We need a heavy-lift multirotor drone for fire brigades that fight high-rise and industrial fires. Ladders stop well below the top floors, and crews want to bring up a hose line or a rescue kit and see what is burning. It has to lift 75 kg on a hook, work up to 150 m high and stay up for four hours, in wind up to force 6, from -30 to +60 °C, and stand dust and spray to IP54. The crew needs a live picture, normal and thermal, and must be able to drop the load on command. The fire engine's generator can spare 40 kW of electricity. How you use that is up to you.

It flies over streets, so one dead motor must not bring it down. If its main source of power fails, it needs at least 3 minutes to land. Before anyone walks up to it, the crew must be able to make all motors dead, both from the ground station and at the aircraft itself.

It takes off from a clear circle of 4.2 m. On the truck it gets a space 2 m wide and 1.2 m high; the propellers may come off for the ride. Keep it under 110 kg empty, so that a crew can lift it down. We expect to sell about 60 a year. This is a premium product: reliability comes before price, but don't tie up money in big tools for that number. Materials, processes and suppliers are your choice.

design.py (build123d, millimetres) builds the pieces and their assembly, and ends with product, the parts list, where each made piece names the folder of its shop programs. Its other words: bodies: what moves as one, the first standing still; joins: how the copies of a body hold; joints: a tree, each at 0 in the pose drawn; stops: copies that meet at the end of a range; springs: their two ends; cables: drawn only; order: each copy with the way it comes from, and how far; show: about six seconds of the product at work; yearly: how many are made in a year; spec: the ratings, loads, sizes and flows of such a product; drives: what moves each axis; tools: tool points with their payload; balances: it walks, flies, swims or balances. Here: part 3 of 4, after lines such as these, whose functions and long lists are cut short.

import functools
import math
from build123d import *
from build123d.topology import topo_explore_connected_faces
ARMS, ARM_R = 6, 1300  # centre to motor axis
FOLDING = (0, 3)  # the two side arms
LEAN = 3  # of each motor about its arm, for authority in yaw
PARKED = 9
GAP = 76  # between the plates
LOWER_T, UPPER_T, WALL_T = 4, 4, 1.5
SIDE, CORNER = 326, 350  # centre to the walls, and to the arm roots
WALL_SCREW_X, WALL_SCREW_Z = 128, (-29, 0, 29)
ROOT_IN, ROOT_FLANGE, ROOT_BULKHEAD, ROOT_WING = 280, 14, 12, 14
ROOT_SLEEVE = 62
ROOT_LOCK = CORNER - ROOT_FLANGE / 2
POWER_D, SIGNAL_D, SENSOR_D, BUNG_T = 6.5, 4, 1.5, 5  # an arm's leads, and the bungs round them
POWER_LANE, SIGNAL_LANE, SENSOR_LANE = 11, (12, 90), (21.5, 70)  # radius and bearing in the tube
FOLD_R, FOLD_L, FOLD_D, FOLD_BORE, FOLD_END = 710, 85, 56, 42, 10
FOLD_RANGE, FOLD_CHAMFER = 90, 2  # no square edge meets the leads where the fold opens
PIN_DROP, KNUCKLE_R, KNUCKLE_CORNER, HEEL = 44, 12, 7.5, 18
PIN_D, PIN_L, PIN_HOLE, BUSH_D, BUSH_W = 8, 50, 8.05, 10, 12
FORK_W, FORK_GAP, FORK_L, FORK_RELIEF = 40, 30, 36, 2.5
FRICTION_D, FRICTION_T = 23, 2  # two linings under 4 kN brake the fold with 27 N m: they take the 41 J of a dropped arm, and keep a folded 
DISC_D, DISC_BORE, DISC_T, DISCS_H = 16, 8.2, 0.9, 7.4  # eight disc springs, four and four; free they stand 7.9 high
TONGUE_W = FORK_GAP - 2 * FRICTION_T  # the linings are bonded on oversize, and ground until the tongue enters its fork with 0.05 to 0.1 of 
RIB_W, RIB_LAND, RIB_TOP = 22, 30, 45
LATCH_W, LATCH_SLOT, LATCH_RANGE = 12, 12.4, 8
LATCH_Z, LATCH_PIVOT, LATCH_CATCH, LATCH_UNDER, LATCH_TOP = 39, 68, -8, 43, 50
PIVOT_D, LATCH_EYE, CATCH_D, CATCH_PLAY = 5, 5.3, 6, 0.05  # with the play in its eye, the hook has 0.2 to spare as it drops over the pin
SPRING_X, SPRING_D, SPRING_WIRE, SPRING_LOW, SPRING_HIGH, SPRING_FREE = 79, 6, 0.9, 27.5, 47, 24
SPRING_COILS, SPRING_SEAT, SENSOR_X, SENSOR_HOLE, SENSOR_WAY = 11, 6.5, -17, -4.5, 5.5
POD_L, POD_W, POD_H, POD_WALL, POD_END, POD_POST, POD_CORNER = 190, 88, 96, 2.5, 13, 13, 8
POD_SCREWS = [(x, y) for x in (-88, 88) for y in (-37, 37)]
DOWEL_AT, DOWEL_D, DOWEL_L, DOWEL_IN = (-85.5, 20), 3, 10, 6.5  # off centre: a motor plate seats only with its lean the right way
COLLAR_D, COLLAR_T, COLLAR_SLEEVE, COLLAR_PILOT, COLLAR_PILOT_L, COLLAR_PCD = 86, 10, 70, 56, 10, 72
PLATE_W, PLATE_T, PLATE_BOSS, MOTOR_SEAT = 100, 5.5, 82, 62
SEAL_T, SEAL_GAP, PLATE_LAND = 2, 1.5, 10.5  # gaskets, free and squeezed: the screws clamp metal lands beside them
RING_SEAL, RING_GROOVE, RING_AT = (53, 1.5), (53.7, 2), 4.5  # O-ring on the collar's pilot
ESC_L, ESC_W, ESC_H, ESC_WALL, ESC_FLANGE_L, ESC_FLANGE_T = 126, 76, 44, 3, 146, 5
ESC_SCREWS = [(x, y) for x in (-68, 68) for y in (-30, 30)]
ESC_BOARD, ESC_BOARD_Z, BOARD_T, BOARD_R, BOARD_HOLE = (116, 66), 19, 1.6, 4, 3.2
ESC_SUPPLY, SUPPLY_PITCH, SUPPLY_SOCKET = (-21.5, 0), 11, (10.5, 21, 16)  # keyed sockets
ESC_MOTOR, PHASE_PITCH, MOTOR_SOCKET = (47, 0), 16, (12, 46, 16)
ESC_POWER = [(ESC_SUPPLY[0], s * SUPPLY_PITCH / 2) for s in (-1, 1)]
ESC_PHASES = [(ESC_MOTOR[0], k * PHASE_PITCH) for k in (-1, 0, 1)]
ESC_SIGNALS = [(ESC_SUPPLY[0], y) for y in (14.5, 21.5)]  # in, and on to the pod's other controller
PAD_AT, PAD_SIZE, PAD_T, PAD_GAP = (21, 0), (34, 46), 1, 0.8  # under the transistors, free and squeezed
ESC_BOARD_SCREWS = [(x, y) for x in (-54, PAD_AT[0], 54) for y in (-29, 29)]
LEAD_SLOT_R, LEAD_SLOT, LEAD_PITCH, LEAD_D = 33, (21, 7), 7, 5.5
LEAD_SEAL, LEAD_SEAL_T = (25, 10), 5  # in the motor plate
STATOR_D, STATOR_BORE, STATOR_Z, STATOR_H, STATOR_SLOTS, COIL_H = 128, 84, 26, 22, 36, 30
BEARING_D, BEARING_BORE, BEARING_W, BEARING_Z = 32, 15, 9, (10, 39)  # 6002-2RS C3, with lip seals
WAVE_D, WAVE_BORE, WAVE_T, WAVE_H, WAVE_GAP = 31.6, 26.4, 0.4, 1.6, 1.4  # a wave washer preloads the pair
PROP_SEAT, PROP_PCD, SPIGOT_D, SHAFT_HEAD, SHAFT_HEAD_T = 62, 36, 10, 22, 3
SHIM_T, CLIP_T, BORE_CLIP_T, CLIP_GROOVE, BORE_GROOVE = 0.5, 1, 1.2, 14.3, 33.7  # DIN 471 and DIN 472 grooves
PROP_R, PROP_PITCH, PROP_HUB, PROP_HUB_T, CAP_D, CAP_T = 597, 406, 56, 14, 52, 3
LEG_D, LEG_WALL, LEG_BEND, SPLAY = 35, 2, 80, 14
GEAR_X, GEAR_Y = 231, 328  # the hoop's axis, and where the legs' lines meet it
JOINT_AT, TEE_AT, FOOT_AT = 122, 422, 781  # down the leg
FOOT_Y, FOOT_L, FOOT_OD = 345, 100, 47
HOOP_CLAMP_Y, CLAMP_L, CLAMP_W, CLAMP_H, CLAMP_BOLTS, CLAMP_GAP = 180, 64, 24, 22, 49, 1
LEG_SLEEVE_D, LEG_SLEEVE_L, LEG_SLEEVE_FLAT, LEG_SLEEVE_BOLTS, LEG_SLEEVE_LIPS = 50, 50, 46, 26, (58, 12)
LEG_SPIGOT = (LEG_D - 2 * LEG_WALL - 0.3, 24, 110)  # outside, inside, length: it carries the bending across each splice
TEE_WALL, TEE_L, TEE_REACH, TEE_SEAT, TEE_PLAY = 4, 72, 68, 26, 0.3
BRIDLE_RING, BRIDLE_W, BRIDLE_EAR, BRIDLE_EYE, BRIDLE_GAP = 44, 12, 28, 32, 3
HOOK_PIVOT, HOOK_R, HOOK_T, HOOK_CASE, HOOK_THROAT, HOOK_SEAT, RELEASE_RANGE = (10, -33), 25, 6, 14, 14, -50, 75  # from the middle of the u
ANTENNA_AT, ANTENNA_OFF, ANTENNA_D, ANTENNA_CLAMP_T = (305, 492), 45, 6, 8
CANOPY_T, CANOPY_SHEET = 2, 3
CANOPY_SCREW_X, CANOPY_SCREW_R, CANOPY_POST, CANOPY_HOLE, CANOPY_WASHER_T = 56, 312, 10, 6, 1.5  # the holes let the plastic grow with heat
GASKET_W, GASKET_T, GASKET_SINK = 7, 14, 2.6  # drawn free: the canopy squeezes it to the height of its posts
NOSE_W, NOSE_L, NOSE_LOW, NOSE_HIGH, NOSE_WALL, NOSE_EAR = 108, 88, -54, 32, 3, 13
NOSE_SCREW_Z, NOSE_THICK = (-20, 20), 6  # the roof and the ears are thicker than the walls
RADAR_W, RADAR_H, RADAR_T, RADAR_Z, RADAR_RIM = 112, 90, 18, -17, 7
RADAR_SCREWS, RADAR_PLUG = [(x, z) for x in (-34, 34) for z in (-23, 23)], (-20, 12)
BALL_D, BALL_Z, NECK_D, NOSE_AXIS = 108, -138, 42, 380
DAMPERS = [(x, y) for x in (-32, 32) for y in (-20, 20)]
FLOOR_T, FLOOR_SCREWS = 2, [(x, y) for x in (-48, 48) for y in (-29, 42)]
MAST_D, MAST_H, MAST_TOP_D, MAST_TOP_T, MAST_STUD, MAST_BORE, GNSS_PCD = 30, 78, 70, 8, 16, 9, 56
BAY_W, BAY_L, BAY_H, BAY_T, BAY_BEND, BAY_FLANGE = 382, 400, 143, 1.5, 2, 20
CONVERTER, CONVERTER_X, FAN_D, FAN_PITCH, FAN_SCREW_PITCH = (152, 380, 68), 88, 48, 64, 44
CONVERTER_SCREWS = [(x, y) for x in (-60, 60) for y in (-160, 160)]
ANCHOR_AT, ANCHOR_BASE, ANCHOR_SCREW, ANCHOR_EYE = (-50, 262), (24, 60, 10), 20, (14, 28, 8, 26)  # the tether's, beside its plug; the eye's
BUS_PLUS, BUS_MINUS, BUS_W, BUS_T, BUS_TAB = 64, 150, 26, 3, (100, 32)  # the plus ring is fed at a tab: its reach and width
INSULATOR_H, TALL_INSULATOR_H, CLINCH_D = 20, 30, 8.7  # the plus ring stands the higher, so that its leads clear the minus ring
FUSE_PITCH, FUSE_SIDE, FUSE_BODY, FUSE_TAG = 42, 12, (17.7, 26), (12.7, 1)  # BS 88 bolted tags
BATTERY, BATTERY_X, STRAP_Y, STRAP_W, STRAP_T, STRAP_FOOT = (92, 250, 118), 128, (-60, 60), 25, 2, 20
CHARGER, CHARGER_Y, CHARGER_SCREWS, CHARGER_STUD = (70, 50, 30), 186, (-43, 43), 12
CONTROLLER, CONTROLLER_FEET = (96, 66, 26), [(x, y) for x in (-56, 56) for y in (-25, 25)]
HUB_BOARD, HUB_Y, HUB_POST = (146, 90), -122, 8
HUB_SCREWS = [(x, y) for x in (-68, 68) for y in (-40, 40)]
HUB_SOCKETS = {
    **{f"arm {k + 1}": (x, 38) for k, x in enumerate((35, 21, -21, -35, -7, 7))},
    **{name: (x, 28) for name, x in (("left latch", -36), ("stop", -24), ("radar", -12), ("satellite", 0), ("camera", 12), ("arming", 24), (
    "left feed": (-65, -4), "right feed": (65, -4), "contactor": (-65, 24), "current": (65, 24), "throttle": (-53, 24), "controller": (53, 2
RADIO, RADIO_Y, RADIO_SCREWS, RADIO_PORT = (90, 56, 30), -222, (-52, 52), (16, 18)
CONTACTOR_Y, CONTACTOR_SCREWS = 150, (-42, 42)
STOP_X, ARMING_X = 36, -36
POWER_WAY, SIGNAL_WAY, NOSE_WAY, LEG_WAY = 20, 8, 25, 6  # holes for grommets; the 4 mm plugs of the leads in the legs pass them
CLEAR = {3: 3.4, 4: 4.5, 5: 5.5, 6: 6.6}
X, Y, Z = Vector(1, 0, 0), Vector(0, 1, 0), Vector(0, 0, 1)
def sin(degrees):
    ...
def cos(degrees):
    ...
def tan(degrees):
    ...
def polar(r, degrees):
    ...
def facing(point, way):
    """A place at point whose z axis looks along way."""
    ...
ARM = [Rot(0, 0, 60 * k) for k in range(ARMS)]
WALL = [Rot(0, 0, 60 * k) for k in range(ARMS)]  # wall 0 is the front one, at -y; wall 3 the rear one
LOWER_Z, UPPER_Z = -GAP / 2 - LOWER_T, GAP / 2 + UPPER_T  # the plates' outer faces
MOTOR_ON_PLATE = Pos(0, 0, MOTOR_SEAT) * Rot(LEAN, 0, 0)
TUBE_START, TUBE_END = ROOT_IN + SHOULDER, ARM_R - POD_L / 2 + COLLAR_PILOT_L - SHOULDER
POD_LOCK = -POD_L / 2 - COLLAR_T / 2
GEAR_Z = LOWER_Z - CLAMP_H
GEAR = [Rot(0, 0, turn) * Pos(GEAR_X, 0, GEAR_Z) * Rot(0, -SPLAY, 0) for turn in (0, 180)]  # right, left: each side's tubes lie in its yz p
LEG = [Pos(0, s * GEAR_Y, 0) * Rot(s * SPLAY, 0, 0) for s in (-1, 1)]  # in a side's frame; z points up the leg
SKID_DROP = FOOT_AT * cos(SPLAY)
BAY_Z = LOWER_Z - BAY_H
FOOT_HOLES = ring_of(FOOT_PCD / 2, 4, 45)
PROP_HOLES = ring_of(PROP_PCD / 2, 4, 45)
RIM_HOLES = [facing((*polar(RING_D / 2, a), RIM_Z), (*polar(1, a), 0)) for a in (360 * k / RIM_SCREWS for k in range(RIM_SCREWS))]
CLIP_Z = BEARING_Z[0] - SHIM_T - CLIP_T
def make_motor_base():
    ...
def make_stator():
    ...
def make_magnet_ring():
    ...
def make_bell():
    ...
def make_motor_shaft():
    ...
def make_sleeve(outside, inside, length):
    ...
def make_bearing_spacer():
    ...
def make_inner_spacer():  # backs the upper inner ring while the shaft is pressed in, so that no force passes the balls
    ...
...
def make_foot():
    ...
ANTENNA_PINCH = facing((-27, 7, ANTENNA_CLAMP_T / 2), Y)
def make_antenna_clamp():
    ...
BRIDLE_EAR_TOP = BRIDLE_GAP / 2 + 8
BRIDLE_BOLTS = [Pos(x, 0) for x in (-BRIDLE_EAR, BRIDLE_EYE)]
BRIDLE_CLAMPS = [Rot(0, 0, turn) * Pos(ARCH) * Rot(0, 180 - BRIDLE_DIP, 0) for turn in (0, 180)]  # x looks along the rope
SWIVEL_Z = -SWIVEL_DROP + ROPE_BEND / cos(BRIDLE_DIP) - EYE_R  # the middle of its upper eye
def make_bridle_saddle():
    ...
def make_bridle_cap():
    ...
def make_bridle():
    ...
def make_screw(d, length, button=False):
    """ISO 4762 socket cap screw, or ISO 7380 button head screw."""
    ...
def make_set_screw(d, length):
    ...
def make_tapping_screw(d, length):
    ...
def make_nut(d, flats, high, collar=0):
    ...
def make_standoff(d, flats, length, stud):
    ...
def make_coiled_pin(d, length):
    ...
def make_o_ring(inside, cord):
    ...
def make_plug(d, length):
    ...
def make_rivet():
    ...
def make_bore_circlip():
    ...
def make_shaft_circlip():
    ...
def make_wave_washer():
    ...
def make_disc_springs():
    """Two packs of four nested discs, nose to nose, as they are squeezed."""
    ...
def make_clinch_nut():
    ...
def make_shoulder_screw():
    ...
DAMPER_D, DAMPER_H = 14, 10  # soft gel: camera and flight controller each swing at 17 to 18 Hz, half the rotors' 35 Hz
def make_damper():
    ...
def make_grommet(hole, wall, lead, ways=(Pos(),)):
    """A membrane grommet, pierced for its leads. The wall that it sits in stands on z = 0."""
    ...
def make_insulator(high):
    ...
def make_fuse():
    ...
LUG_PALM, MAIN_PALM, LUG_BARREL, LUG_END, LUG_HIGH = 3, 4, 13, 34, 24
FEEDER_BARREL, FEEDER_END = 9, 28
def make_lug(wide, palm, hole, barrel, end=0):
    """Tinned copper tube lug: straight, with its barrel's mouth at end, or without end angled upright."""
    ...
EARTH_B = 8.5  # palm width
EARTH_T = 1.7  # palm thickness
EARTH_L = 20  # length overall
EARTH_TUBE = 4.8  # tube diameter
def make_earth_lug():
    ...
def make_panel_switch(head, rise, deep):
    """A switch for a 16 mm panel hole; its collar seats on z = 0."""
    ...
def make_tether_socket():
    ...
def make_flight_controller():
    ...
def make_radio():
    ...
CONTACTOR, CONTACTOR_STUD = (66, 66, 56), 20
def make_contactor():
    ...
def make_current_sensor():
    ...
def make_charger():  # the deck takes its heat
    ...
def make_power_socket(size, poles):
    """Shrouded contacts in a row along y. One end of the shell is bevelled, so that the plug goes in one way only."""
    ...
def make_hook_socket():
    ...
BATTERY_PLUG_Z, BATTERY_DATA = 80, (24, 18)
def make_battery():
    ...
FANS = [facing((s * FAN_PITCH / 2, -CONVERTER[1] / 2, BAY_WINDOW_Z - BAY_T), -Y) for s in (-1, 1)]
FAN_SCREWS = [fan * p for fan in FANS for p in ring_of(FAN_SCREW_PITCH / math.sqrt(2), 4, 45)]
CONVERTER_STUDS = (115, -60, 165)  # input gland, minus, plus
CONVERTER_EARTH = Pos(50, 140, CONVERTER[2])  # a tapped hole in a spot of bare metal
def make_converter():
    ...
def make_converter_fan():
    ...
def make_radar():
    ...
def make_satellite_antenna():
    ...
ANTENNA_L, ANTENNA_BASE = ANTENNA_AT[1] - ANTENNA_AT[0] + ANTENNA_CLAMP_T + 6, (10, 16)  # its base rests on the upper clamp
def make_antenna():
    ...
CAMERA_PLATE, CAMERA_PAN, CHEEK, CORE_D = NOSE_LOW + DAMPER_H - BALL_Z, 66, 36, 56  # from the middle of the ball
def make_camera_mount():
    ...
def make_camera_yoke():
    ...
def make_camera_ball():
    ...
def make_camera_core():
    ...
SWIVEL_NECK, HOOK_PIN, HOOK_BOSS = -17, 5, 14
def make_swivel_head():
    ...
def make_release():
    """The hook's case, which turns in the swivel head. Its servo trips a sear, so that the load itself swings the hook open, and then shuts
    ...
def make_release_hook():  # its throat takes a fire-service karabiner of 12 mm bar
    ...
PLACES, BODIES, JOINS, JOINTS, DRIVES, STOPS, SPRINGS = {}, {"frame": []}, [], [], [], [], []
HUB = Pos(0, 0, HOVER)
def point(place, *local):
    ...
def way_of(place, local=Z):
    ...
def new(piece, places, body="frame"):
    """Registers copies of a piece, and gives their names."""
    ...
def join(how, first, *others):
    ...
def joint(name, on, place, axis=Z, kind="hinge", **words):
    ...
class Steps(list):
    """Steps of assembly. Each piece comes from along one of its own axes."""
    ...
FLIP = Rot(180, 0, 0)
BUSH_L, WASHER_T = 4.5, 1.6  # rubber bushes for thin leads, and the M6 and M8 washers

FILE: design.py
def power_unit(name, plate, spin, body, upper):
    """A motor on its plate."""
    foot = plate * MOTOR_ON_PLATE
    turning = foot * Rot(0, 0, spin)
    unit, rotor = Steps(f"motor of {name}", body), Steps(f"bell of {name}", name)
    base = unit.put("Motor base", foot)
    stator = unit.put("Stator", foot)
    join("glue", base, stator)
    inner = []
    for z in BEARING_Z[::-1]:
        if inner:
            low = Pos(0, 0, z + BEARING_W)
            unit.put("Bearing spacer", foot * low * Pos(0, 0, WAVE_GAP), way=-Z, travel=50)
            unit.put("Inner spacer", turning * low, way=-Z, travel=50, body=name)
            unit.put("Wave washer", foot * low * Pos(0, 0, (WAVE_GAP - WAVE_H) / 2), way=-Z, travel=30)
        rings = new("Bearing outer ring", [foot * Pos(0, 0, z)], body) + new("Bearing inner ring", [turning * Pos(0, 0, z)], name)
        unit.bring(rings, way_of(foot, -Z), 60)
        inner.append(rings[1])
    unit.put("Bore circlip", foot * Pos(0, 0, BEARING_Z[0] - BORE_CLIP_T), way=-Z, travel=20)
    bell = rotor.put("Bell", turning)
    shaft = rotor.put("Motor shaft", turning, travel=70)
    join("press", shaft, bell, *inner)
    magnets = rotor.put("Magnet ring", turning, way=-Z)
    rotor.put("Button screw M3x8", *(turning * p for p in RIM_HOLES), travel=12)
    unit.fit(rotor, foot, Z, 70)  # a drift in the foot's bore backs the lower inner ring
    unit.put("Shim", turning * Pos(0, 0, BEARING_Z[0] - SHIM_T), way=-Z, travel=20, body=name)  # its thickness is chosen to take up the end play
    unit.put("Shaft circlip", turning * Pos(0, 0, CLIP_Z), way=-Z, travel=20, body=name)
    carrier = unit.put("Motor plate", plate, way=Vector(0, sin(LEAN), -cos(LEAN)), travel=20)
    join("glue", carrier, unit.put("Lead seal", foot * Pos(0, 0, -LEAD_SEAL_T), way=-Z, travel=20))
    unit.put("Screw M5x16", *(foot * Pos(0, 0, -FOOT_GRIP) * p * FLIP for p in FOOT_HOLES), travel=25)
    if upper:
        join("glue", carrier, unit.put("Drain plug", plate * DRAIN, travel=8))
    joint(name, body, foot)
    DRIVES.append({"joint": name, "by": [stator, magnets], "rated": 9.8, "peak": 15, "speed": 18000})
    return unit, turning


def controller(name, place, body):
    unit = Steps(f"controller of {name}", body)
    housing = unit.put("Controller housing", place)
    join("glue", housing, unit.put("Thermal pad", place * Pos(*PAD_AT, ESC_BOARD_Z), way=-Z))
    board, top = Steps(f"board of {name}", body), place * BOARD_IN_ESC * Pos(0, 0, BOARD_T)
    join("solder", board.put("Controller board", place * BOARD_IN_ESC), board.put("Supply socket", top * Pos(*ESC_SUPPLY)), board.put("Motor socket", top * Pos(*ESC_MOTOR)))
    unit.fit(board, top, Z, 40)
    unit.put("Button screw M3x6", *(top * Pos(x, y) for x, y in ESC_BOARD_SCREWS), travel=25)
    return unit


POD = [arm * Pos(ARM_R, 0, 0) * Rot(180 * (k % 2), 0, 0) for k, arm in enumerate(ARM)]  # every second pod lies on its back
ARM_BODY = [{0: "right fold", 3: "left fold"}.get(k, "frame") for k in range(ARMS)]
PLATES = [Pos(), Rot(0, 180, 0)]  # on a pod
ROTORS = []


def pod(k):
    place, unit = POD[k], Steps(f"pod {k + 1}", ARM_BODY[k])
    join("press", unit.put("Pod body", place), *unit.put("Pod dowel", *(place * p * Pos(0, 0, -DOWEL_IN) for p in DOWELS), travel=15))
    end = Steps(f"collar {k + 1}", unit.body)
    collar = end.put("Pod collar", place)
    end.put("Collar seal", place * facing((RING_AT - POD_L / 2, 0, 0), X), travel=12)
    unit.fit(end, place, -X, 40)
    unit.put("Screw M5x16", *(place * p * Pos(0, 0, COLLAR_T) for p in COLLAR_HOLES), travel=25)
    return unit, collar


def equip_pod(k):
    """The pod is on its arm, and still open. The motors go on first; each controller is then plugged in outside its window, and screwed on last."""
    place, body, names = POD[k], ARM_BODY[k], []
    for side, plate in enumerate(PLATES):
        upper, hand = side == k % 2, 1 - 2 * side
        names.append(f"{'upper' if upper else 'lower'} rotor {k + 1}")
        motor, turning = power_unit(names[side], place * plate, 90 + hand * PARKED * upper, body, upper)
        ORDER.put("Pod gasket", place * plate * Pos(0, 0, POD_H / 2), travel=15, body=body)
        ORDER.fit(motor, place * plate, Z, 30)
        ORDER.put("Button screw M5x14", *(place * plate * Pos(x, y, POD_H / 2 + PLATE_T) for x, y in POD_SCREWS), travel=20, body=body)
        ROTORS.append((names[side], turning, upper, hand))
    for name, esc in zip(names, POD_SIDES):
        ORDER.put("Controller gasket", place * esc, travel=15, body=body)
        ORDER.fit(controller(name, place * esc, body), place * esc, Z, 30)
        ORDER.put("Screw M4x12", *(place * esc * Pos(x, y, ESC_FLANGE_T) for x, y in ESC_SCREWS), travel=15, body=body)


def folding_arm(k):
    name, place = ARM_BODY[k], ARM[k] * Pos(FOLD_R, 0, 0)
    latch = name.replace("fold", "latch")
    unit, outer = Steps(f"{name}ing arm"), Steps(f"outer {name}", name)
    fork = unit.put("Inner fold", place)
    stub = unit.put("Inner arm tube", ARM[k], way=-X, travel=90)
    join("glue", fork, stub, unit.put("Latch sensor", place * Pos(SENSOR_X, 0, RIB_LAND)))
    bungs = [ARM[k] * Plane.YZ.offset(x).location for x in (TUBE_START, FOLD_R + FOLD_END)]
    join("glue", stub, unit.put("Cable bung", bungs[0], way=-Z))
    join("glue", fork, unit.put("Sensor bush", place * Pos(SENSOR_HOLE, 0, RIB_LAND - 3 - BUSH_L), travel=30))
    catch = unit.put("Catch pin", place * facing((LATCH_CATCH, -RIB_W / 2, LATCH_Z), Y))
    join("press", fork, catch)
    tongue = outer.put("Outer fold", place)
    pin = lambda y, way=Y: place * facing((0, y, -PIN_DROP), way)
    join("press", tongue, *outer.put("Fold bush", *(pin(s * (TONGUE_W / 2 - BUSH_W), s * Y) for s in (-1, 1)), travel=20))
    join("glue", tongue, *outer.put("Friction washer", *(pin(s * TONGUE_W / 2, s * Y) for s in (-1, 1)), travel=15))
    end = Steps(f"outer tube of {name}", name)
    tube = end.put("Outer arm tube", ARM[k])
    join("glue", tube, tongue, end.put("Cable bung", bungs[1], way=-Z))
    outer.fit(end, place, X, 90)
    unit.fit(outer, place, X, 60)
    unit.put("Fold pin", pin(PIN_L - FORK_W / 2, -Y), travel=70)
    at = FORK_W / 2
    for piece, high in (("Washer M8", WASHER_T), ("Disc springs", DISCS_H), ("Washer M8", WASHER_T), ("Washer M6", WASHER_T), ("Lock nut M6", 0)):  # the nut sets the friction
        unit.put(piece, pin(at), travel=25)
        at += high
    spring = unit.put("Latch spring", place * Pos(SPRING_X, 0, SPRING_LOW), body=name)
    hook = unit.put("Latch", place, body=latch)
    join("press", tongue, unit.put("Latch pivot", place * facing((LATCH_PIVOT, -RIB_W / 2, LATCH_Z), Y), body=name))
    joint(name, "frame", place * Pos(0, 0, -PIN_DROP), Y, range=[0, FOLD_RANGE], after={latch: LATCH_RANGE}, holds_by=[hook, catch])
    joint(latch, name, place * Pos(LATCH_PIVOT, 0, LATCH_Z), Y, range=[0, LATCH_RANGE])
    STOPS.extend([{"joint": name, "at": at, "between": [tongue, fork]} for at in (0, FOLD_RANGE)] + [{"joint": latch, "at": at, "between": [hook, tongue]} for at in (0, LATCH_RANGE)])
    SPRINGS.append({"copy": spring, "from": [name, point(place, SPRING_X, 0, SPRING_LOW)], "to": [latch, point(place, SPRING_X, 0, SPRING_HIGH)]})
    return unit, stub, tube


def antenna_clamp(unit, skid, place):
    clamp = unit.put("Antenna clamp", place, travel=ANTENNA_AT[1] - JOINT_AT + 20)
    unit.put("Screw M3x14", place * ANTENNA_PINCH, travel=20)
    join("clamp", skid, clamp)
    return clamp


TEE_COPIES = []


def skid(k):
    side, unit = GEAR[k], Steps(("right", "left")[k] + " skid")
    tube = unit.put("Skid", side)
    feet = new("Foot", [side * facing((0, s * FOOT_Y - FOOT_L / 2, -SKID_DROP), Y) for s in (-1, 1)])
    unit.extend({"put": [foot], "along": tube} for foot in feet)
    join("glue", tube, *feet)
    for leg, tee in zip(LEG, TEES):
        low, high = (side * leg * Pos(0, 0, -at - ANTENNA_CLAMP_T / 2) for at in ANTENNA_AT[::-1])
        clamps = [antenna_clamp(unit, tube, low)] if k else []
        TEE_COPIES.append(unit.put("Tee", side * tee, travel=TEE_AT - JOINT_AT + 50))
        join("glue", tube, TEE_COPIES[-1])
        unit.put("Rivet", *(side * tee * p for p in LEG_RIVETS), travel=15)
        if k:  # the radio's antennas stand on the left legs
            clamps.append(antenna_clamp(unit, tube, high))
            join("glue", unit.put("Antenna", low * Pos(ANTENNA_OFF, 0, -6), travel=220), *clamps)
    splices = [side * leg * Pos(0, 0, -JOINT_AT) for leg in LEG]
    spigots = unit.put("Leg spigot", *splices, travel=LEG_SPIGOT[2])
    sunk = {spigot: way_of(place, -(LEG_SPIGOT[2] / 2 + 1) * Z) for spigot, place in zip(spigots, splices)}  # they wait in the skid, and slide up when the hoop is on
    hoop = unit.put("Hoop", side, aside=sunk)
    for place in splices:
        unit.put("Leg sleeve", place, place * Rot(0, 0, 180), way=Y)
        unit.put("Button screw M5x55", *(place * bolt for bolt in SLEEVE_BOLTS), travel=65)
        unit.put("Lock nut M5", *(place * bolt * Pos(0, 0, -LEG_SLEEVE_FLAT) * FLIP for bolt in SLEEVE_BOLTS), travel=15)
    for owner, ways in ((hoop, HOOP_WAYS), (tube, SKID_WAYS + [ARCH_WAY * Pos(0, 0, 1)] * k)):  # slit: they go on when the leads are drawn in
        join("glue", owner, *unit.put("Leg bush", *(side * way * Pos(0, 0, -BUSH_L) for way in ways), travel=10))
    if not k:
        join("glue", tube, unit.put("Hook socket", side * ARCH_WAY, travel=10))
    return unit, tube, hoop


def landing_gear():
    gear = Steps("landing gear")
    (right, left), skids, hoops = zip(skid(0), skid(1))
    gear.fit(right, Pos(), Z, 20)
    braces = gear.put("Brace", *(GEAR[0] * tee * BRACE_AXIS * Pos(0, 0, TEE_SEAT + 0.5) for tee in TEES), travel=60)
    gear.fit(left, Pos(), -X, 60)
    for brace, tees in zip(braces, zip(TEE_COPIES[:2], TEE_COPIES[:1:-1])):  # the glue takes the load, and parts the carbon from the aluminium
        join("glue", brace, *tees)
    gear.put("Rivet", *(side * tee * p for side in GEAR for tee in TEES for p in BRACE_RIVETS), travel=15)
    return gear, skids, hoops


CAMERA = Pos(0, -NOSE_AXIS, BALL_Z)
MAST = Pos(0, -NOSE_AXIS, NOSE_HIGH)


def nose():
    unit, mast, floor = Steps("nose"), Steps("mast"), Steps("camera on its floor")
    unit.put("Nose", Pos())
    unit.put("Radar", Pos(0, NOSE_FRONT, RADAR_Z), way=-Y)
    unit.put("Screw M4x8", *(facing((x, NOSE_FRONT + NOSE_WALL, RADAR_Z + z), Y) for x, z in RADAR_SCREWS), travel=15)
    mast.put("Mast", MAST)
    mast.put("Satellite antenna", MAST * Pos(0, 0, MAST_H))
    mast.put("Screw M3x14", *(MAST * Pos(0, 0, MAST_H - MAST_TOP_T) * p * FLIP for p in GNSS_HOLES), travel=20)
    unit.fit(mast, MAST, Z, 30)
    unit.put("Panel nut M16", MAST * Pos(0, 0, -NOSE_THICK) * FLIP, travel=20)
    parts = [new(f"Camera {part}", [CAMERA], body)[0] for part, body in (("mount", "frame"), ("yoke", "pan"), ("ball", "tilt"), ("core", "roll"))]
    floor.bring(parts, [0, 0, 1], 20)
    feet = [Pos(x, y - NOSE_AXIS, NOSE_LOW) for x, y in DAMPERS]
    floor.put("Damper", *feet, way=-Z, travel=15)
    floor.put("Lock nut M4", *(foot * Pos(0, 0, DAMPER_H + 3) for foot in feet), travel=15)
    floor.append({"put": new("Nose floor", [Pos(0, -NOSE_AXIS, NOSE_LOW - FLOOR_T)]), "path": [[0, 0, -11], [0, -100, 0]]})
    floor.put("Lock nut M4", *(foot * Pos(0, 0, -FLOOR_T) * FLIP for foot in feet), travel=12)
    unit.fit(floor, Pos(), -Z, 50)
    unit.put("Tapping screw", *(Pos(x, y - NOSE_AXIS, NOSE_LOW - FLOOR_T) * FLIP for x, y in FLOOR_SCREWS), travel=18)
    for k, (name, on, axis, limits, torque) in enumerate((("pan", "frame", Z, [-150, 150], 0.3), ("tilt", "pan", -X, [-110, 60], 0.2), ("roll", "tilt", Y, [-45, 45], 0.1))):
        joint(name, on, CAMERA, axis, range=limits)
        DRIVES.append({"joint": name, "by": parts[k : k + 2], "rated": torque, "peak": 2 * torque, "speed": 150})
    return unit


BAY = Pos(0, 0, BAY_Z)
CONVERTERS = [BAY * Pos(s * CONVERTER_X, 0, BAY_T) for s in (1, -1)]
TETHER = BAY * facing((0, BAY_L / 2, TETHER_Z), Y)
EARTH = BAY * Location(Plane(origin=(EARTH_X, BAY_L / 2 - BAY_T, TETHER_Z), x_dir=-X, z_dir=-Y))  # a stud of its own, on bare metal
EARTH_LUGS = [EARTH * Pos(0, 0, k * EARTH_T) * Rot(0, 0, turn) for k, turn in enumerate((0, 180, 270))]  # from the tether, and on to each converter
CASE_LUGS = [place * CONVERTER_EARTH * Rot(0, 0, turn) for place, turn in zip(CONVERTERS, (180, -45))]


def bay():
    unit = Steps("bay")
    unit.put("Bay", BAY)
    for place in CONVERTERS:
        unit.bring(new("Converter", [place]) + new("Converter fan", [place * fan for fan in FANS]), [0, 0, 1], 150)
    unit.put("Fan screw", *(place * p for place in CONVERTERS for p in FAN_SCREWS), travel=20)
    unit.put("Earth lug", *CASE_LUGS, travel=15)
    unit.put("Button screw M5x10", *(lug * Pos(0, 0, EARTH_T) for lug in CASE_LUGS), travel=15)
    unit.put("Button screw M5x10", *(place * Pos(x, y, -BAY_T) * FLIP for place in CONVERTERS for x, y in CONVERTER_SCREWS), travel=15)
    unit.put("Tether socket", TETHER)
    unit.put("Socket nut", TETHER * Pos(0, 0, -BAY_T) * FLIP)
    unit.put("Button screw M5x16", EARTH * Pos(0, 0, -BAY_T) * FLIP, travel=20)
    for lug in EARTH_LUGS:
        unit.put("Earth lug", lug, travel=20)
    unit.put("Lock nut M5", EARTH_LUGS[-1] * Pos(0, 0, EARTH_T), travel=15)
    return unit

def wall(k):
    face, unit = WALL[k] * WALL_FACE, Steps(f"wall {k + 1}")
    unit.put({0: "Front wall", 3: "Rear wall"}.get(k, "Side wall"), face)
    if k == 0:
        unit.put("Nose grommet", face * Pos(*NOSE_CABLES), travel=12)
    if k == 3:
        unit.put("Stop button", face * Pos(STOP_X, 0, WALL_T))
        unit.put("Arming switch", face * Pos(ARMING_X, 0, WALL_T))
        unit.put("Panel nut M16", *(face * Pos(x, 0) * FLIP for x in (STOP_X, ARMING_X)))
    ORDER.fit(unit, face, Z, 50)
    ORDER.put("Button screw M3x6", *(face * Pos(s * WALL_SCREW_X, z, WALL_T) for s in (-1, 1) for z in WALL_SCREW_Z), travel=10)


ORDER = Steps()
FLOOR, BUS, DECK = Pos(0, 0, -GAP / 2), Pos(0, 0, INSULATOR_H - GAP / 2), Pos(0, 0, UPPER_Z)
UNDER, ON_BUS = Pos(0, 0, LOWER_Z), BUS * Pos(0, 0, BUS_T)
PLUS_BUS = Pos(0, 0, TALL_INSULATOR_H - GAP / 2)
ON_PLUS = PLUS_BUS * Pos(0, 0, BUS_T)

# Centre frame and busbars
ORDER.put("Lower plate", UNDER)
for name, ways in (("Power grommet", POWER_WAYS), ("Signal grommet", SIGNAL_WAYS)):
    ORDER.put(name, *(UNDER * p for p in ways), travel=12)
roots = ORDER.put("Root block", *ARM)
ORDER.put("Spacer", *SPACERS)
ORDER.put("Wall post", *POSTS)
ORDER.put("Screw M5x14", *(UNDER * p * FLIP for p in FRAME_HOLES), travel=20)
ORDER.put("Insulator", *(FLOOR * p for p in MINUS_POSTS))
ORDER.put("Tall insulator", *(FLOOR * p for p in [PLUS_FEED] + PLUS_POSTS + FUSE_POSTS))
ORDER.put("Screw M6x12", *(UNDER * p * FLIP for p in [PLUS_FEED] + PLUS_POSTS + FUSE_POSTS + MINUS_POSTS), travel=20)
for name, level, nuts in (("Plus busbar", PLUS_BUS, FUSES), ("Minus busbar", BUS, CONVERTER_FEEDS + BATTERY_FEEDS)):
    bar = Steps(name.lower())
    join("press", bar.put(name, level), *bar.put("Clinch nut", *(level * p * FLIP for p in nuts), travel=10))
    ORDER.fit(bar, Pos(), Z, 70)
ORDER.put("Screw M6x12", *(ON_PLUS * p for p in PLUS_POSTS), travel=20)
ORDER.put("Main lug", ON_PLUS * PLUS_FEED)
ORDER.put("Screw M6x16", ON_PLUS * PLUS_FEED * Pos(0, 0, MAIN_PALM), travel=25)
ORDER.put("Feeder lug", *(PLUS_BUS * p for p in FUSE_POSTS))
ORDER.put("Feeder fuse", *(ON_PLUS * p for p in FUSES))
ORDER.put("Screw M6x12", *(ON_PLUS * p * Pos(0, 0, FUSE_TAG[1]) for p in FUSES + FUSE_POSTS), travel=20)
ORDER.put("Lug", *(ON_BUS * p for p in MINUS_POSTS + BATTERY_FEEDS))
ORDER.put("Screw M6x12", *(ON_BUS * p * Pos(0, 0, LUG_PALM) for p in MINUS_POSTS + BATTERY_FEEDS), travel=20)
HOOP_SEATS = [Pos(0, 0, GEAR_Z) * clamp for clamp in HOOP_CLAMPS]
saddles = ORDER.put("Hoop saddle", *HOOP_SEATS, way=-Z)
ORDER.put("Screw M6x12", *(seat * bolt * Pos(0, 0, CLAMP_H + LOWER_T) for seat in HOOP_SEATS for bolt in HOOP_BOLTS), travel=20)
ORDER.put("Hanger", UNDER * Pos(0, 0, -HANGER_L / 2), way=-Z)
ORDER.put("Screw M6x12", FLOOR)
ORDER.put("Tether anchor", UNDER * Pos(*ANCHOR_AT), way=-Z)
ORDER.put("Screw M6x12", *(FLOOR * p for p in ANCHOR_HOLES), travel=20)

# Arms and pods
for k, arm in enumerate(ARM):
    if k in FOLDING:
        unit, root_end, pod_end = folding_arm(k)
        ORDER.fit(unit, arm, X, 150)
    else:
        root_end = pod_end = ORDER.put("Arm tube", arm, way=X, travel=150)
    ORDER.put("Root lock screw", arm * Pos(ROOT_LOCK, 0, GAP / 2), travel=25)
    ORDER.put("Screw M4x16", *(arm * p for p in pinch_screws(CORNER + ROOT_SLEEVE, 1)), travel=25)
    unit, collar = pod(k)
    ORDER.fit(unit, arm, X, 110)
    ORDER.put("Pod lock screw", POD[k] * Pos(POD_LOCK, 0, COLLAR_D / 2 - 1), travel=25, body=ARM_BODY[k])
    ORDER.put("Screw M4x16", *(POD[k] * p for p in pinch_screws(-POD_L / 2 - COLLAR_T - COLLAR_SLEEVE, -1)), travel=25, body=ARM_BODY[k])
    join("clamp", roots[k], root_end)
    join("clamp", collar, pod_end)
    equip_pod(k)

# Bay, walls, nose and upper plate
ORDER.fit(bay(), Pos(), -Z, 170)
ORDER.put("Screw M4x6", *(UNDER * p * Pos(0, 0, -BAY_T) * FLIP for p in BAY_HOLES), travel=15)
ORDER.put("Screw M6x12", BAY * FLIP, travel=20)
RETURN_LUGS = [ON_BUS * p * Pos(0, 0, LUG_PALM) * FLIP for p in CONVERTER_FEEDS]  # the converters' minus leads are fed up through the plate, and bolted from above
ORDER.put("Angled lug", *RETURN_LUGS, way=-Z)
ORDER.put("Screw M6x12", *(lug * FLIP for lug in RETURN_LUGS), travel=20)
for k in range(ARMS):
    wall(k)
ORDER.fit(nose(), Pos(), -Y, 40)
ORDER.put("Button screw M4x16", *(WALL_FACE * p * Pos(0, 0, WALL_T + NOSE_THICK) for p in NOSE_HOLES), travel=20)
upper_plate = ORDER.put("Upper plate", Pos(0, 0, GAP / 2))
ORDER.put("Power grommet", *(Pos(0, 0, GAP / 2) * p for p in RISERS + DROPPERS), travel=12)
ORDER.put("Screw M5x14", *(DECK * p for p in FRAME_HOLES), travel=20)

# Landing gear and bridle
gear, skids, hoops = landing_gear()
ORDER.fit(gear, Pos(), -Z, 60)
caps = ORDER.put("Hoop cap", *(seat * FLIP for seat in HOOP_SEATS))
ORDER.put("Screw M6x35", *(seat * bolt * Pos(0, 0, -CLAMP_H) * FLIP for seat in HOOP_SEATS for bolt in HOOP_BOLTS), travel=45)
for k, hoop in enumerate(hoops):
    join("clamp", hoop, *saddles[2 * k : 2 * k + 2], *caps[2 * k : 2 * k + 2])
SWIVEL = Pos(0, 0, SWIVEL_Z)
RELEASE = SWIVEL * Rot(0, 0, 180)  # its servo lies aft
for tube, place in zip(skids, BRIDLE_CLAMPS):
    half = new("Bridle saddle", [place * FLIP])
    ORDER.append({"put": half, "path": [[120 * v for v in way_of(place, -Z)], [0, -700, 0]]})
    join("clamp", tube, *half)
release = new("Release", [RELEASE], "swivel") + new("Release hook", [RELEASE], "release")  # at the lowest point, so that a load falls clear
ORDER.append({"put": new("Bridle", [Pos()]) + new("Swivel head", [SWIVEL]) + release, "path": [[0, 0, -20], [0, -700, 0]]})
joint("swivel", "frame", SWIVEL * Pos(0, 0, SWIVEL_NECK + 2))
joint("release", "swivel", RELEASE * Pos(0, *HOOK_PIVOT), X, range=[0, RELEASE_RANGE], holds_by=release)
DRIVES.append({"joint": "release", "by": release, "rated": 0.2, "peak": 0.4, "speed": 120, "brake": True})  # the sear holds the load, not the servo
for tube, place in zip(skids, BRIDLE_CLAMPS):
    join("clamp", tube, ORDER.put("Bridle cap", place, travel=200))
    ORDER.put("Screw M5x20", *(place * bolt * Pos(0, 0, BRIDLE_EAR_TOP) for bolt in BRIDLE_BOLTS), travel=200)

# Avionics, batteries and canopy
ORDER.put("Soft damper", *(DECK * Pos(x, y) for x, y in CONTROLLER_FEET), travel=15)
ORDER.put("Flight controller", DECK * Pos(0, 0, DAMPER_H))
ORDER.put("Lock nut M4", *(DECK * Pos(x, y, DAMPER_H + 3) for x, y in CONTROLLER_FEET), travel=15)
HUB_AT = DECK * Pos(0, HUB_Y, HUB_POST)
ORDER.put("Board post", *(HUB_AT * Pos(x, y, -HUB_POST) for x, y in HUB_SCREWS), travel=15)
ORDER.put("Hub board", HUB_AT)
ORDER.put("Button screw M3x6", *(HUB_AT * Pos(x, y, BOARD_T) for x, y in HUB_SCREWS), travel=15)
for name, y, screws in (("Radio", RADIO_Y, RADIO_SCREWS), ("Current sensor", SENSOR_Y, SENSOR_SCREWS), ("Contactor", CONTACTOR_Y, CONTACTOR_SCREWS)):
    ORDER.put(name, DECK * Pos(0, y))
    ORDER.put("Screw M4x8", *(DECK * Pos(x, y, 3) for x in screws), travel=15)
ORDER.put("Charger", *(DECK * p for p in CHARGERS))
ORDER.put("Screw M4x8", *(DECK * p * Pos(x, 0, 3) for p in CHARGERS for x in CHARGER_SCREWS), travel=15)
BATTERIES = [DECK * Pos(s * BATTERY_X, 0) for s in (1, -1)]
ORDER.put("Battery", *BATTERIES)
ORDER.put("Battery strap", *(DECK * p for p in STRAPS), travel=130)
ORDER.put("Screw M4x6", *(DECK * strap * hole * Pos(0, 0, STRAP_T) for strap in STRAPS for hole in STRAP_HOLES), travel=15)
ORDER.put("Canopy post", *(DECK * p for p in CANOPY_POSTS), travel=15)
join("glue", upper_plate, ORDER.put("Canopy gasket", DECK * Pos(0, 0, -GASKET_SINK)))
ORDER.append({"put": new("Canopy", [Pos()]), "path": [[0, 0, 45], [0, 20, 0], [0, 0, 200]]})  # round the satellite antenna
ORDER.put("Sealing washer", *(DECK * p * Pos(0, 0, CANOPY_POST + CANOPY_T) for p in CANOPY_POSTS), travel=15)
ORDER.put("Button screw M4x8", *(DECK * p * Pos(0, 0, CANOPY_POST + CANOPY_T + CANOPY_WASHER_T) for p in CANOPY_POSTS), travel=15)

# Propellers last: all have their suction side up, so the lower ones hang by their top faces
for name, turning, upper, hand in ROTORS:
    seat, cap = turning * Pos(0, 0, PROP_SEAT), turning * Pos(0, 0, PROP_SEAT + PROP_HUB_T)
    ORDER.put("Anticlockwise propeller" if hand > 0 else "Clockwise propeller", seat if upper else cap * FLIP, way=Z if upper else -Z, travel=50, body=name)
    ORDER.put("Propeller cap", cap, travel=15, body=name)
    ORDER.put("Button screw M5x25", *(cap * p * Pos(0, 0, CAP_T) for p in PROP_HOLES), travel=30, body=name)


# ---------------------------------------------------------------- cables

# The keyed plugs, ring terminals and sleeves on the ends of the leads are not drawn
CABLES = []


def cable(d, colour, *corners, in_leg=()):
    """A cable through the corners, each a place or (body, place), with bends of four diameters' radius where there is room, or those of the leg that it lies in."""
    bodies, points = zip(*((c[0], (HUB * c[1]).position) if isinstance(c, tuple) else ("frame", (HUB * c).position) for c in corners))
    legs = [b - a for a, b in zip(points, points[1:])]
    radii = [LEG_BEND if any(c is bend for bend in in_leg) else 4 * d for c in corners[1:]]
    cuts = [0, *(r * tan(u.get_angle(v) / 2) for r, u, v in zip(radii, legs, legs[1:])), 0]
    room = [min(1, leg.length / (a + b + 1)) for leg, a, b in zip(legs, cuts, cuts[1:])]
    cuts = [cut * min(room[max(k - 1, 0) : k + 1]) for k, cut in enumerate(cuts)]
    through = []
    for k, leg in enumerate(legs):
        way = leg.normalized()
        for body, p in ((bodies[k], points[k] + way * cuts[k]), (bodies[k + 1], points[k + 1] - way * cuts[k + 1])):
            through.append([body, [round(v, 2) for v in p], [round(v, 4) for v in way]])
    CABLES.append({"d": d, "finish": f"{colour} rubber", "through": through})


def along_arm(k, r, bearing, end=TUBE_END):
    """A lane in an arm's tubes. In a folding arm it first winds four loose turns: 95 mm of slack for the 80 that the fold draws out.
    Across the fold the five leads share a stiff braided sleeve, which pushes them back as the fold shuts."""
    lane = lambda x, turn=0: ARM[k] * Pos(x, *polar(r, bearing + turn))
    if k not in FOLDING:
        return [lane(ROOT_IN - 20), lane(end)]
    coil = [lane(ROOT_IN + 30 + 12 * n, 60 * n) for n in range(25)]
    return [lane(ROOT_IN - 20), *coil] + ([lane(FOLD_R - 40), (ARM_BODY[k], lane(FOLD_R + FOLD_END)), (ARM_BODY[k], lane(end))] if end > FOLD_R else [lane(end)])


SIGNAL_Z = 24  # the thin leads cross the frame above the fuses


def from_hub(name, high, y):
    """From a socket of the hub board up, over to y, and down through the slot in the upper plate."""
    socket_at = HUB_AT * Pos(*HUB_SOCKETS[name], BOARD_T)
    x = max(-40, min(40, HUB_SOCKETS[name][0]))
    return [socket_at, socket_at * Pos(0, 0, high), Pos(x, y, socket_at.position.Z + high), Pos(x, y, SIGNAL_Z)]


def over_deck(name, high, *rest):
    socket_at = HUB_AT * Pos(*HUB_SOCKETS[name], BOARD_T)
    return [socket_at, socket_at * Pos(0, 0, high), *rest]


BOARD_FACE = POD_W / 2 + ESC_BOARD_Z - BOARD_T


def service_loop(x, y, reach, high):
    """A lead's way to a socket of a controller board. It turns back in the pod, and so is long enough for its plug to come 50 mm out of the window."""
    return [Pos(x + reach, y, BOARD_FACE + 18), Pos(x + reach, y, BOARD_FACE - 24), Pos(x, y, BOARD_FACE - 24), Pos(x, y, high)]


for k, (arm, place, body) in enumerate(zip(ARM, POD, ARM_BODY)):
    flip = 1 - 2 * (k % 2)
    for side, (plate, esc) in enumerate(zip(PLATES, POD_SIDES)):
        board, foot, hand = place * esc * BOARD_IN_ESC * Pos(0, 0, BOARD_T), place * plate * MOTOR_ON_PLATE, 1 - 2 * side
        feeder = PLUS_BUS * FUSE_POSTS[2 * k + (hand == flip)] * Pos(FEEDER_END, 0, FEEDER_BARREL / 2)
        back = ON_BUS * MINUS_POSTS[k] * Pos(LUG_END, 3 * hand * flip, LUG_BARREL / 2)
        for colour, lug, (x, y), low in zip(("red", "black"), (feeder, back), ESC_POWER, (1, -1)):  # 10 mm2
            lane = along_arm(k, POWER_LANE, low * (45 * hand * flip - 90))
            cable(POWER_D, colour, lug, lug * Pos(40 if low > 0 else 25, 0, 0), *lane, *((body, board * p) for p in service_loop(x, y, 44, SUPPLY_SOCKET[2])))
        for n, (x, y) in enumerate(ESC_PHASES):  # 6 mm2
            lead = LEAD_PITCH * (1 - n)
            corners = [foot * Pos(56, lead, STATOR_Z + (STATOR_H - COIL_H) / 2), foot * Pos(LEAD_SLOT_R, lead, 7), foot * Pos(LEAD_SLOT_R, lead, y - MOTOR_SEAT)]
            cable(LEAD_D, "black", *((body, c) for c in corners + [board * p for p in service_loop(x, y, 36, MOTOR_SOCKET[2])]))
    first, second = (place * esc * BOARD_IN_ESC * Pos(0, 0, BOARD_T) for esc in POD_SIDES)
    inlet, outlet = ESC_SIGNALS
    past = {1: [Pos(56, 20, SIGNAL_Z)], 2: [Pos(-56, 20, SIGNAL_Z)]}.get(k, [])
    cable(SIGNAL_D, "grey", *from_hub(f"arm {k + 1}", 22, SIGNAL_Y + 2), *past, arm * Pos(190, 0, SIGNAL_Z), *along_arm(k, *SIGNAL_LANE), *((body, first * p) for p in service_loop(*inlet, 44, 0)))
    cable(SIGNAL_D, "grey", *((body, first * p) for p in service_loop(*outlet, 44, 0)[:0:-1]), *((body, second * p) for p in service_loop(*inlet, 44, 0)[1:]))
for k in FOLDING:
    fold = ARM[k] * Pos(FOLD_R, 0, 0)
    cable(SENSOR_D, "grey", *from_hub(ARM_BODY[k].replace("fold", "latch"), 32, SIGNAL_Y + 8), ARM[k] * Pos(190, 6, SIGNAL_Z), *along_arm(k, *SENSOR_LANE, FOLD_R - 50),
          fold * Pos(SENSOR_HOLE, 0, 17), fold * Pos(SENSOR_HOLE, 0, RIB_LAND + 2), fold * Pos(SENSOR_X + 7, 0, RIB_LAND + 2))

SOCKET_BACK, EARTH_MOUTH = Pos((TETHER * Pos(0, 0, -34)).position), Pos(EARTH_L - EARTH_B / 2, 0, EARTH_TUBE / 2)
earth_end = lambda lug: [lug * EARTH_MOUTH, lug * EARTH_MOUTH * Pos(16, 0, 0)]
cable(4, "green", SOCKET_BACK * Pos(0, 0, -8), SOCKET_BACK * Pos(0, -24, -8), SOCKET_BACK * Pos(34, -24, -8), *earth_end(EARTH_LUGS[0])[::-1])  # 4 mm2
for stud, case in zip(EARTH_LUGS[1:], CASE_LUGS):
    start, end = earth_end(stud), earth_end(case)
    cable(4, "green", *start, Pos(start[1].position) * Pos(0, -30, 0), end[1] * Pos(0, 0, 26), *end[::-1])
TERMINAL = DECK * Pos(0, CONTACTOR_Y, CONTACTOR[2] + 16)
for s, converter, battery, charger, feed, return_lug in zip((1, -1), CONVERTERS, BATTERIES, CHARGERS, RETURN_LUGS, BATTERY_FEEDS):
    gland, minus, plus = (converter * Pos(0, y, CONVERTER[2] + 8) for y in CONVERTER_STUDS)
    barrel, rear, front = feed * Pos(FEED_REACH, 0, LUG_HIGH), *(battery * Pos(0, t * (BATTERY[1] / 2 + 8), BATTERY_PLUG_Z) for t in (1, -1))
    cable(8, "orange", SOCKET_BACK * Pos(5 * s, 0), SOCKET_BACK * Pos(5 * s, -46), gland * Pos(0, 0, 30), gland)
    cable(11, "black", minus, minus * Pos(0, 0, 33), barrel * Pos(0, 0, 39), barrel)  # 35 mm2, long enough to be fed through while the bay hangs 100 mm low
    cable(11, "red", plus, plus * Pos(0, 0, 20), Pos(s * RISER[0], RISER[1], LOWER_Z - 22), Pos(s * RISER[0], RISER[1], UPPER_Z + 16), *(TERMINAL * Pos(s * x, RISER[1] - 6 - CONTACTOR_Y) for x in (70, 22)))
    pack_stud, bus_stud = (DECK * charger * Pos(0, t * CHARGER_STUD, CHARGER[2] + 8) for t in (-1, 1))
    cable(9, "red", rear, Pos(pack_stud.position.X, pack_stud.position.Y, rear.position.Z), pack_stud)  # 25 mm2
    cable(9, "red", bus_stud, bus_stud * Pos(0, 0, 34), TERMINAL * Pos(12 * s, 67), TERMINAL * Pos(12 * s, CONTACTOR_STUD + 9))
    mouth = ON_BUS * return_lug * Pos(LUG_END, 0, LUG_BARREL / 2)
    cable(9, "black", front, Pos(s * DROPPER[0], DROPPER[1], front.position.Z), Pos(s * DROPPER[0], DROPPER[1], mouth.position.Z), mouth)
    cable(6, "black", *(battery * Pos(BATTERY_DATA[0], y, BATTERY_DATA[1]) for y in (BATTERY[1] / 2 + 4, CHARGER_Y - CHARGER[1] / 2)))  # minus, cell taps, thermistor and heating film
    tap_at = DECK * charger * Pos(-22 * s, -CHARGER[1] / 2, 20)
    cable(4, "red", *over_deck("right feed" if s > 0 else "left feed", 28, DECK * Pos(72 * s, -70, 38), DECK * Pos(72 * s, 138, 20), tap_at * Pos(0, -20, 0), tap_at))
cable(14, "red", TERMINAL * Pos(0, -CONTACTOR_STUD - 9), TERMINAL * Pos(0, SENSOR_Y - CONTACTOR_Y), ON_PLUS * PLUS_FEED * Pos(FEED_REACH, 0, LUG_HIGH))  # 70 mm2

CONTACTOR_SIDE = DECK * Pos(-CONTACTOR[0] / 2, CONTACTOR_Y - 16, 40)
cable(3, "grey", *over_deck("contactor", 40, CONTACTOR_SIDE * Pos(-16, -6), CONTACTOR_SIDE * Pos(0, -6)))
cable(3, "grey", *over_deck("current", 36, DECK * Pos(44, SENSOR_Y - 8, 45), DECK * Pos(44, SENSOR_Y - 8, 10), DECK * Pos(21, SENSOR_Y - 8, 10)))
for name, x in (("controller", 35), ("throttle", -35)):
    cable(4, "grey", *over_deck(name, 16, DECK * Pos(x, -60, DAMPER_H + 14), DECK * Pos(x, 3 - CONTROLLER[1] / 2, DAMPER_H + 14)))
cable(4, "grey", *over_deck("radio", 42, DECK * Pos(34, RADIO_Y + 12, 52), DECK * Pos(34, RADIO_Y + 12, RADIO[2])))
for name, x in (("stop", STOP_X), ("arming", ARMING_X)):
    back = WALL[3] * WALL_FACE * Pos(x, 0, WALL_T - 28)
    cable(3, "yellow", *from_hub(name, 32, SIGNAL_Y + 8), Pos(math.copysign(48, -x), 0, SIGNAL_Z), Pos(math.copysign(24, -x), 200, SIGNAL_Z), back * Pos(0, 0, -25), back)
for lead, (name, way) in zip(NOSE_LEADS, (
        ("radar", [Pos(RADAR_PLUG[0], NOSE_FRONT + 30, RADAR_Z + RADAR_PLUG[1]), Pos(RADAR_PLUG[0], NOSE_FRONT + 8, RADAR_Z + RADAR_PLUG[1])]),
        ("satellite", [Pos(0, -NOSE_AXIS, -6), MAST * Pos(0, 0, MAST_H)]),
        ("camera", [Pos(6, 10 - NOSE_AXIS, 6), CAMERA * Pos(6, 10, CAMERA_PLATE + 16)]))):
    hole = WALL_FACE * Pos(*NOSE_CABLES) * lead
    cable(4, "grey", *from_hub(name, 32, SIGNAL_Y + 8), hole * Pos(0, 0, -60), hole * Pos(0, 0, 10), *way)
ethernet, hole = DECK * Pos(0, RADIO_Y) * Pos(RADIO[0] / 2 + 4, *RADIO_PORT), WALL_FACE * Pos(*NOSE_CABLES) * NOSE_LEADS[3]  # the camera's video
cable(4, "blue", ethernet, ethernet * Pos(38, 0, 0), ethernet * Pos(38, -6, -50), hole * Pos(0, 0, -50), hole * Pos(0, 0, 10), Pos(-8, 10 - NOSE_AXIS, 6), CAMERA * Pos(-8, 10, CAMERA_PLATE + 16))
# The hook's lead: down the right front leg to the socket on the arch, and from its plug along the rope
hole, arch, rope = GEAR[0] * Rot(0, SPLAY, 0) * Pos(0, -COAX_Y), GEAR[0] * ARCH_WAY, BRIDLE_CLAMPS[0] * Pos(BRIDLE_EYE + 20, 0)
bends = [GEAR[0] * Pos(-8, *corner) for corner in (HOOP_PATH[1], *SKID_PATH[1:4])]  # beside the splice's bolts
cable(2.5, "grey", *from_hub("release", 40, SIGNAL_Y - 7), Pos(190, -70, SIGNAL_Z), hole * Pos(0, 0, 80), hole, *bends, arch * Pos(0, 0, -LEG_D / 2), arch * Pos(0, 0, -4), in_leg=bends)
cable(2, "grey", arch * Pos(0, 0, 12), arch * Pos(0, 0, 22), arch * Pos(-32, 0, 16), Pos(rope.position) * Pos(0, -10, 0), SWIVEL * Pos(24, -3, 30), SWIVEL * Pos(10, -3, 10), SWIVEL * Pos(10, -3, -7.5))
for s, leg in zip((-1, 1), LEG):  # coaxial leads with MMCX plugs, from the radio through the hoop and the legs
    plug, side = DECK * Pos(25 * s, RADIO_Y + RADIO[1] / 2 + 6, 18), GEAR[1]
    hole, tip = side * Rot(0, SPLAY, 0) * Pos(0, s * COAX_Y), side * leg * Pos(ANTENNA_OFF, 0, ANTENNA_BASE[1] + ANTENNA_CLAMP_T / 2 - ANTENNA_AT[0])
    window = Pos(-92 + 5 * s, -212)
    cable(2.5, "black", plug, plug * Pos(0, 11 + 2 * s), window * Pos(0, 30, 60), window * Pos(0, 0, 56), window * Pos(0, 0, 26), Pos(-190, -30 * s - 60, 26), hole * Pos(0, 0, 80), hole,
          side * Pos(0, s * (GEAR_Y - 50)), side * leg * Pos(-8, 0, -50), side * leg * Pos(-8, 0, -COAX_AT), side * leg * Pos(ANTENNA_OFF, 0, -COAX_AT), tip)


def copies(piece, shape):
    return [place * shape for place in PLACES[piece]]


if __name__ == "__main__":
    assembly = Compound(children=[
        *copies("Lower plate", make_lower_plate()),  # Lower plate
        *copies("Upper plate", make_upper_plate()),  # Upper plate
        *copies("Root block", make_root_block()),  # Root block
        *copies("Spacer", make_spacer()),  # Spacer
        *copies("Wall post", make_wall_post()),  # Wall post
        *copies("Front wall", make_front_wall()),  # Front wall
        *copies("Side wall", make_side_wall()),  # Side wall
        *copies("Rear wall", make_rear_wall()),  # Rear wall
        *copies("Plus busbar", make_plus_busbar()),  # Plus busbar
        *copies("Minus busbar", make_minus_busbar()),  # Minus busbar
        *copies("Inner fold", make_inner_fold()),  # Inner fold
        *copies("Outer fold", make_outer_fold()),  # Outer fold
        *copies("Latch", make_latch()),  # Latch
        *copies("Latch spring", make_latch_spring()),  # Latch spring
        *copies("Cable bung", make_cable_bung()),  # Cable bung
        *copies("Pod body", make_pod_body()),  # Pod body
        *copies("Pod collar", make_pod_collar()),  # Pod collar
        *copies("Motor plate", make_motor_plate()),  # Motor plate
        *copies("Lead seal", make_lead_seal()),  # Lead seal
        *copies("Pod gasket", make_pod_gasket()),  # Pod gasket
        *copies("Controller gasket", make_controller_gasket()),  # Controller gasket
        *copies("Controller housing", make_controller_housing()),  # Controller housing
        *copies("Thermal pad", make_thermal_pad()),  # Thermal pad
        *copies("Controller board", make_controller_board()),  # Controller board
        *copies("Motor base", make_motor_base()),  # Motor base
        *copies("Bearing spacer", make_bearing_spacer()),  # Bearing spacer
        *copies("Inner spacer", make_inner_spacer()),  # Inner spacer
        *copies("Bell", make_bell()),  # Bell
        *copies("Motor shaft", make_motor_shaft()),  # Motor shaft
        *copies("Propeller cap", make_propeller_cap()),  # Propeller cap
        *copies("Hoop", make_hoop()),  # Hoop
        *copies("Hoop saddle", make_hoop_saddle()),  # Hoop saddle
        *copies("Hoop cap", make_hoop_cap()),  # Hoop cap
        *copies("Skid", make_skid()),  # Skid
        *copies("Leg sleeve", make_leg_sleeve()),  # Leg sleeve
        *copies("Leg spigot", make_leg_spigot()),  # Leg spigot
        *copies("Tee", make_tee()),  # Tee
        *copies("Foot", make_foot()),  # Foot
        *copies("Antenna clamp", make_antenna_clamp()),  # Antenna clamp
        *copies("Bridle saddle", make_bridle_saddle()),  # Bridle saddle
        *copies("Bridle cap", make_bridle_cap()),  # Bridle cap
        *copies("Bay", make_bay()),  # Bay
        *copies("Hanger", make_hanger()),  # Hanger
        *copies("Tether anchor", make_tether_anchor()),  # Tether anchor
        *copies("Nose", make_nose()),  # Nose
        *copies("Nose floor", make_nose_floor()),  # Nose floor
        *copies("Mast", make_mast()),  # Mast
        *copies("Hub board", make_hub_board()),  # Hub board
        *copies("Battery strap", make_battery_strap()),  # Battery strap
        *copies("Canopy gasket", make_canopy_gasket()),  # Canopy gasket
        *copies("Canopy", make_canopy()),  # Canopy
        *copies("Arm tube", make_arm_tube(TUBE_START, TUBE_END)),  # Arm tube
        *copies("Inner arm tube", make_arm_tube(TUBE_START, FOLD_R - FOLD_END)),  # Inner arm tube
        *copies("Outer arm tube", make_arm_tube(FOLD_R + FOLD_END, TUBE_END)),  # Outer arm tube
        *copies("Brace", make_brace()),  # Brace
        *copies("Anticlockwise propeller", make_propeller(1)),  # Anticlockwise propeller
        *copies("Clockwise propeller", make_propeller(-1)),  # Clockwise propeller
        *copies("Stator", make_stator()),  # Stator
        *copies("Magnet ring", make_magnet_ring()),  # Magnet ring
        *copies("Bearing outer ring", make_sleeve(BEARING_D, 21, BEARING_W)),  # Bearing outer ring
        *copies("Bearing inner ring", make_sleeve(20.4, BEARING_BORE, BEARING_W)),  # Bearing inner ring
        *copies("Wave washer", make_wave_washer()),  # Wave washer
        *copies("Bore circlip", make_bore_circlip()),  # Bore circlip
        *copies("Shaft circlip", make_shaft_circlip()),  # Shaft circlip
        *copies("Shim", make_sleeve(21, 15.1, SHIM_T)),  # Shim
        *copies("Collar seal", make_o_ring(*RING_SEAL)),  # Collar seal
        *copies("Pod dowel", make_coiled_pin(DOWEL_D, DOWEL_L)),  # Pod dowel
        *copies("Supply socket", make_power_socket(SUPPLY_SOCKET, ESC_POWER)),  # Supply socket
        *copies("Motor socket", make_power_socket(MOTOR_SOCKET, ESC_PHASES)),  # Motor socket
        *copies("Drain plug", make_plug(CLEAR[3], PLATE_T - SEAL_GAP)),  # Drain plug
        *copies("Sensor bush", make_sleeve(SENSOR_WAY, SENSOR_D, BUSH_L)),  # Sensor bush
        *copies("Leg bush", make_sleeve(LEG_WAY, 2.5, BUSH_L)),  # Leg bush
        *copies("Washer M6", make_sleeve(12, 6.4, WASHER_T)),  # Washer M6
        *copies("Washer M8", make_sleeve(16, 8.4, WASHER_T)),  # Washer M8
        *copies("Sealing washer", make_sleeve(12, 4.1, CANOPY_WASHER_T)),  # Sealing washer
        *copies("Fold bush", make_sleeve(BUSH_D, PIN_D + 0.02, BUSH_W)),  # Fold bush

        *copies("Friction washer", make_sleeve(FRICTION_D, DISC_BORE, FRICTION_T)),  # Friction washer
        *copies("Disc springs", make_disc_springs()),  # Disc springs
        *copies("Fold pin", make_shoulder_screw()),  # Fold pin
        *copies("Catch pin", make_coiled_pin(CATCH_D, RIB_W)),  # Catch pin
        *copies("Latch pivot", make_coiled_pin(PIVOT_D, RIB_W)),  # Latch pivot
        *copies("Latch sensor", make_latch_sensor()),  # Latch sensor
        *copies("Power grommet", make_grommet(POWER_WAY, LOWER_T, 11)),  # Power grommet
        *copies("Signal grommet", make_grommet(SIGNAL_WAY, LOWER_T, 3)),  # Signal grommet
        *copies("Nose grommet", make_grommet(NOSE_WAY, WALL_T, 4, NOSE_LEADS)),  # Nose grommet
        *copies("Insulator", make_insulator(INSULATOR_H)),  # Insulator
        *copies("Tall insulator", make_insulator(TALL_INSULATOR_H)),  # Tall insulator
        *copies("Clinch nut", make_clinch_nut()),  # Clinch nut
        *copies("Feeder fuse", make_fuse()),  # Feeder fuse
        *copies("Feeder lug", make_lug(13, BUS_T, 6.4, FEEDER_BARREL, FEEDER_END)),  # Feeder lug
        *copies("Lug", make_lug(17, LUG_PALM, 6.4, LUG_BARREL, LUG_END)),  # Lug
        *copies("Angled lug", make_lug(17, LUG_PALM, 6.4, LUG_BARREL)),  # Angled lug
        *copies("Main lug", make_lug(24, MAIN_PALM, 6.4, 17)),  # Main lug
        *copies("Earth lug", make_earth_lug()),  # Earth lug
        *copies("Converter", make_converter()),  # Converter
        *copies("Converter fan", make_converter_fan()),  # Converter fan
        *copies("Tether socket", make_tether_socket()),  # Tether socket
        *copies("Socket nut", make_nut(24, 30, 5)),  # Socket nut
        *copies("Stop button", make_panel_switch(30, 27, 28)),  # Stop button
        *copies("Arming switch", make_panel_switch(18, 19, 28)),  # Arming switch
        *copies("Panel nut M16", make_nut(16, 19, 4)),  # Panel nut M16
        *copies("Radar", make_radar()),  # Radar
        *copies("Satellite antenna", make_satellite_antenna()),  # Satellite antenna
        *copies("Camera mount", make_camera_mount()),  # Camera mount
        *copies("Camera yoke", make_camera_yoke()),  # Camera yoke
        *copies("Camera ball", make_camera_ball()),  # Camera ball
        *copies("Camera core", make_camera_core()),  # Camera core
        *copies("Damper", make_damper()),  # Damper
        *copies("Soft damper", make_damper()),  # Soft damper
        *copies("Flight controller", make_flight_controller()),  # Flight controller
        *copies("Radio", make_radio()),  # Radio
        *copies("Antenna", make_antenna()),  # Antenna
        *copies("Contactor", make_contactor()),  # Contactor
        *copies("Current sensor", make_current_sensor()),  # Current sensor
        *copies("Battery", make_battery()),  # Battery
        *copies("Charger", make_charger()),  # Charger
        *copies("Bridle", make_bridle()),  # Bridle
        *copies("Swivel head", make_swivel_head()),  # Swivel head
        *copies("Release", make_release()),  # Release
        *copies("Release hook", make_release_hook()),  # Release hook
        *copies("Hook socket", make_hook_socket()),  # Hook socket
        *copies("Board post", make_standoff(3, 5.5, HUB_POST, 6)),  # Board post
        *copies("Canopy post", make_standoff(4, 8, CANOPY_POST, 6)),  # Canopy post
        *copies("Rivet", make_rivet()),  # Rivet
        *copies("Tapping screw", make_tapping_screw(3.9, 13)),  # Tapping screw
        *copies("Root lock screw", make_set_screw(5, 16)),  # Root lock screw
        *copies("Pod lock screw", make_set_screw(5, 20)),  # Pod lock screw
        *copies("Button screw M3x6", make_screw(3, 6, button=True)),  # Button screw M3x6
        *copies("Fan screw", make_screw(3, 6, button=True)),  # Fan screw
        *copies("Button screw M3x8", make_screw(3, 8, button=True)),  # Button screw M3x8
        *copies("Button screw M4x8", make_screw(4, 8, button=True)),  # Button screw M4x8
        *copies("Button screw M4x16", make_screw(4, 16, button=True)),  # Button screw M4x16
        *copies("Button screw M5x10", make_screw(5, 10, button=True)),  # Button screw M5x10
        *copies("Button screw M5x14", make_screw(5, 14, button=True)),  # Button screw M5x14
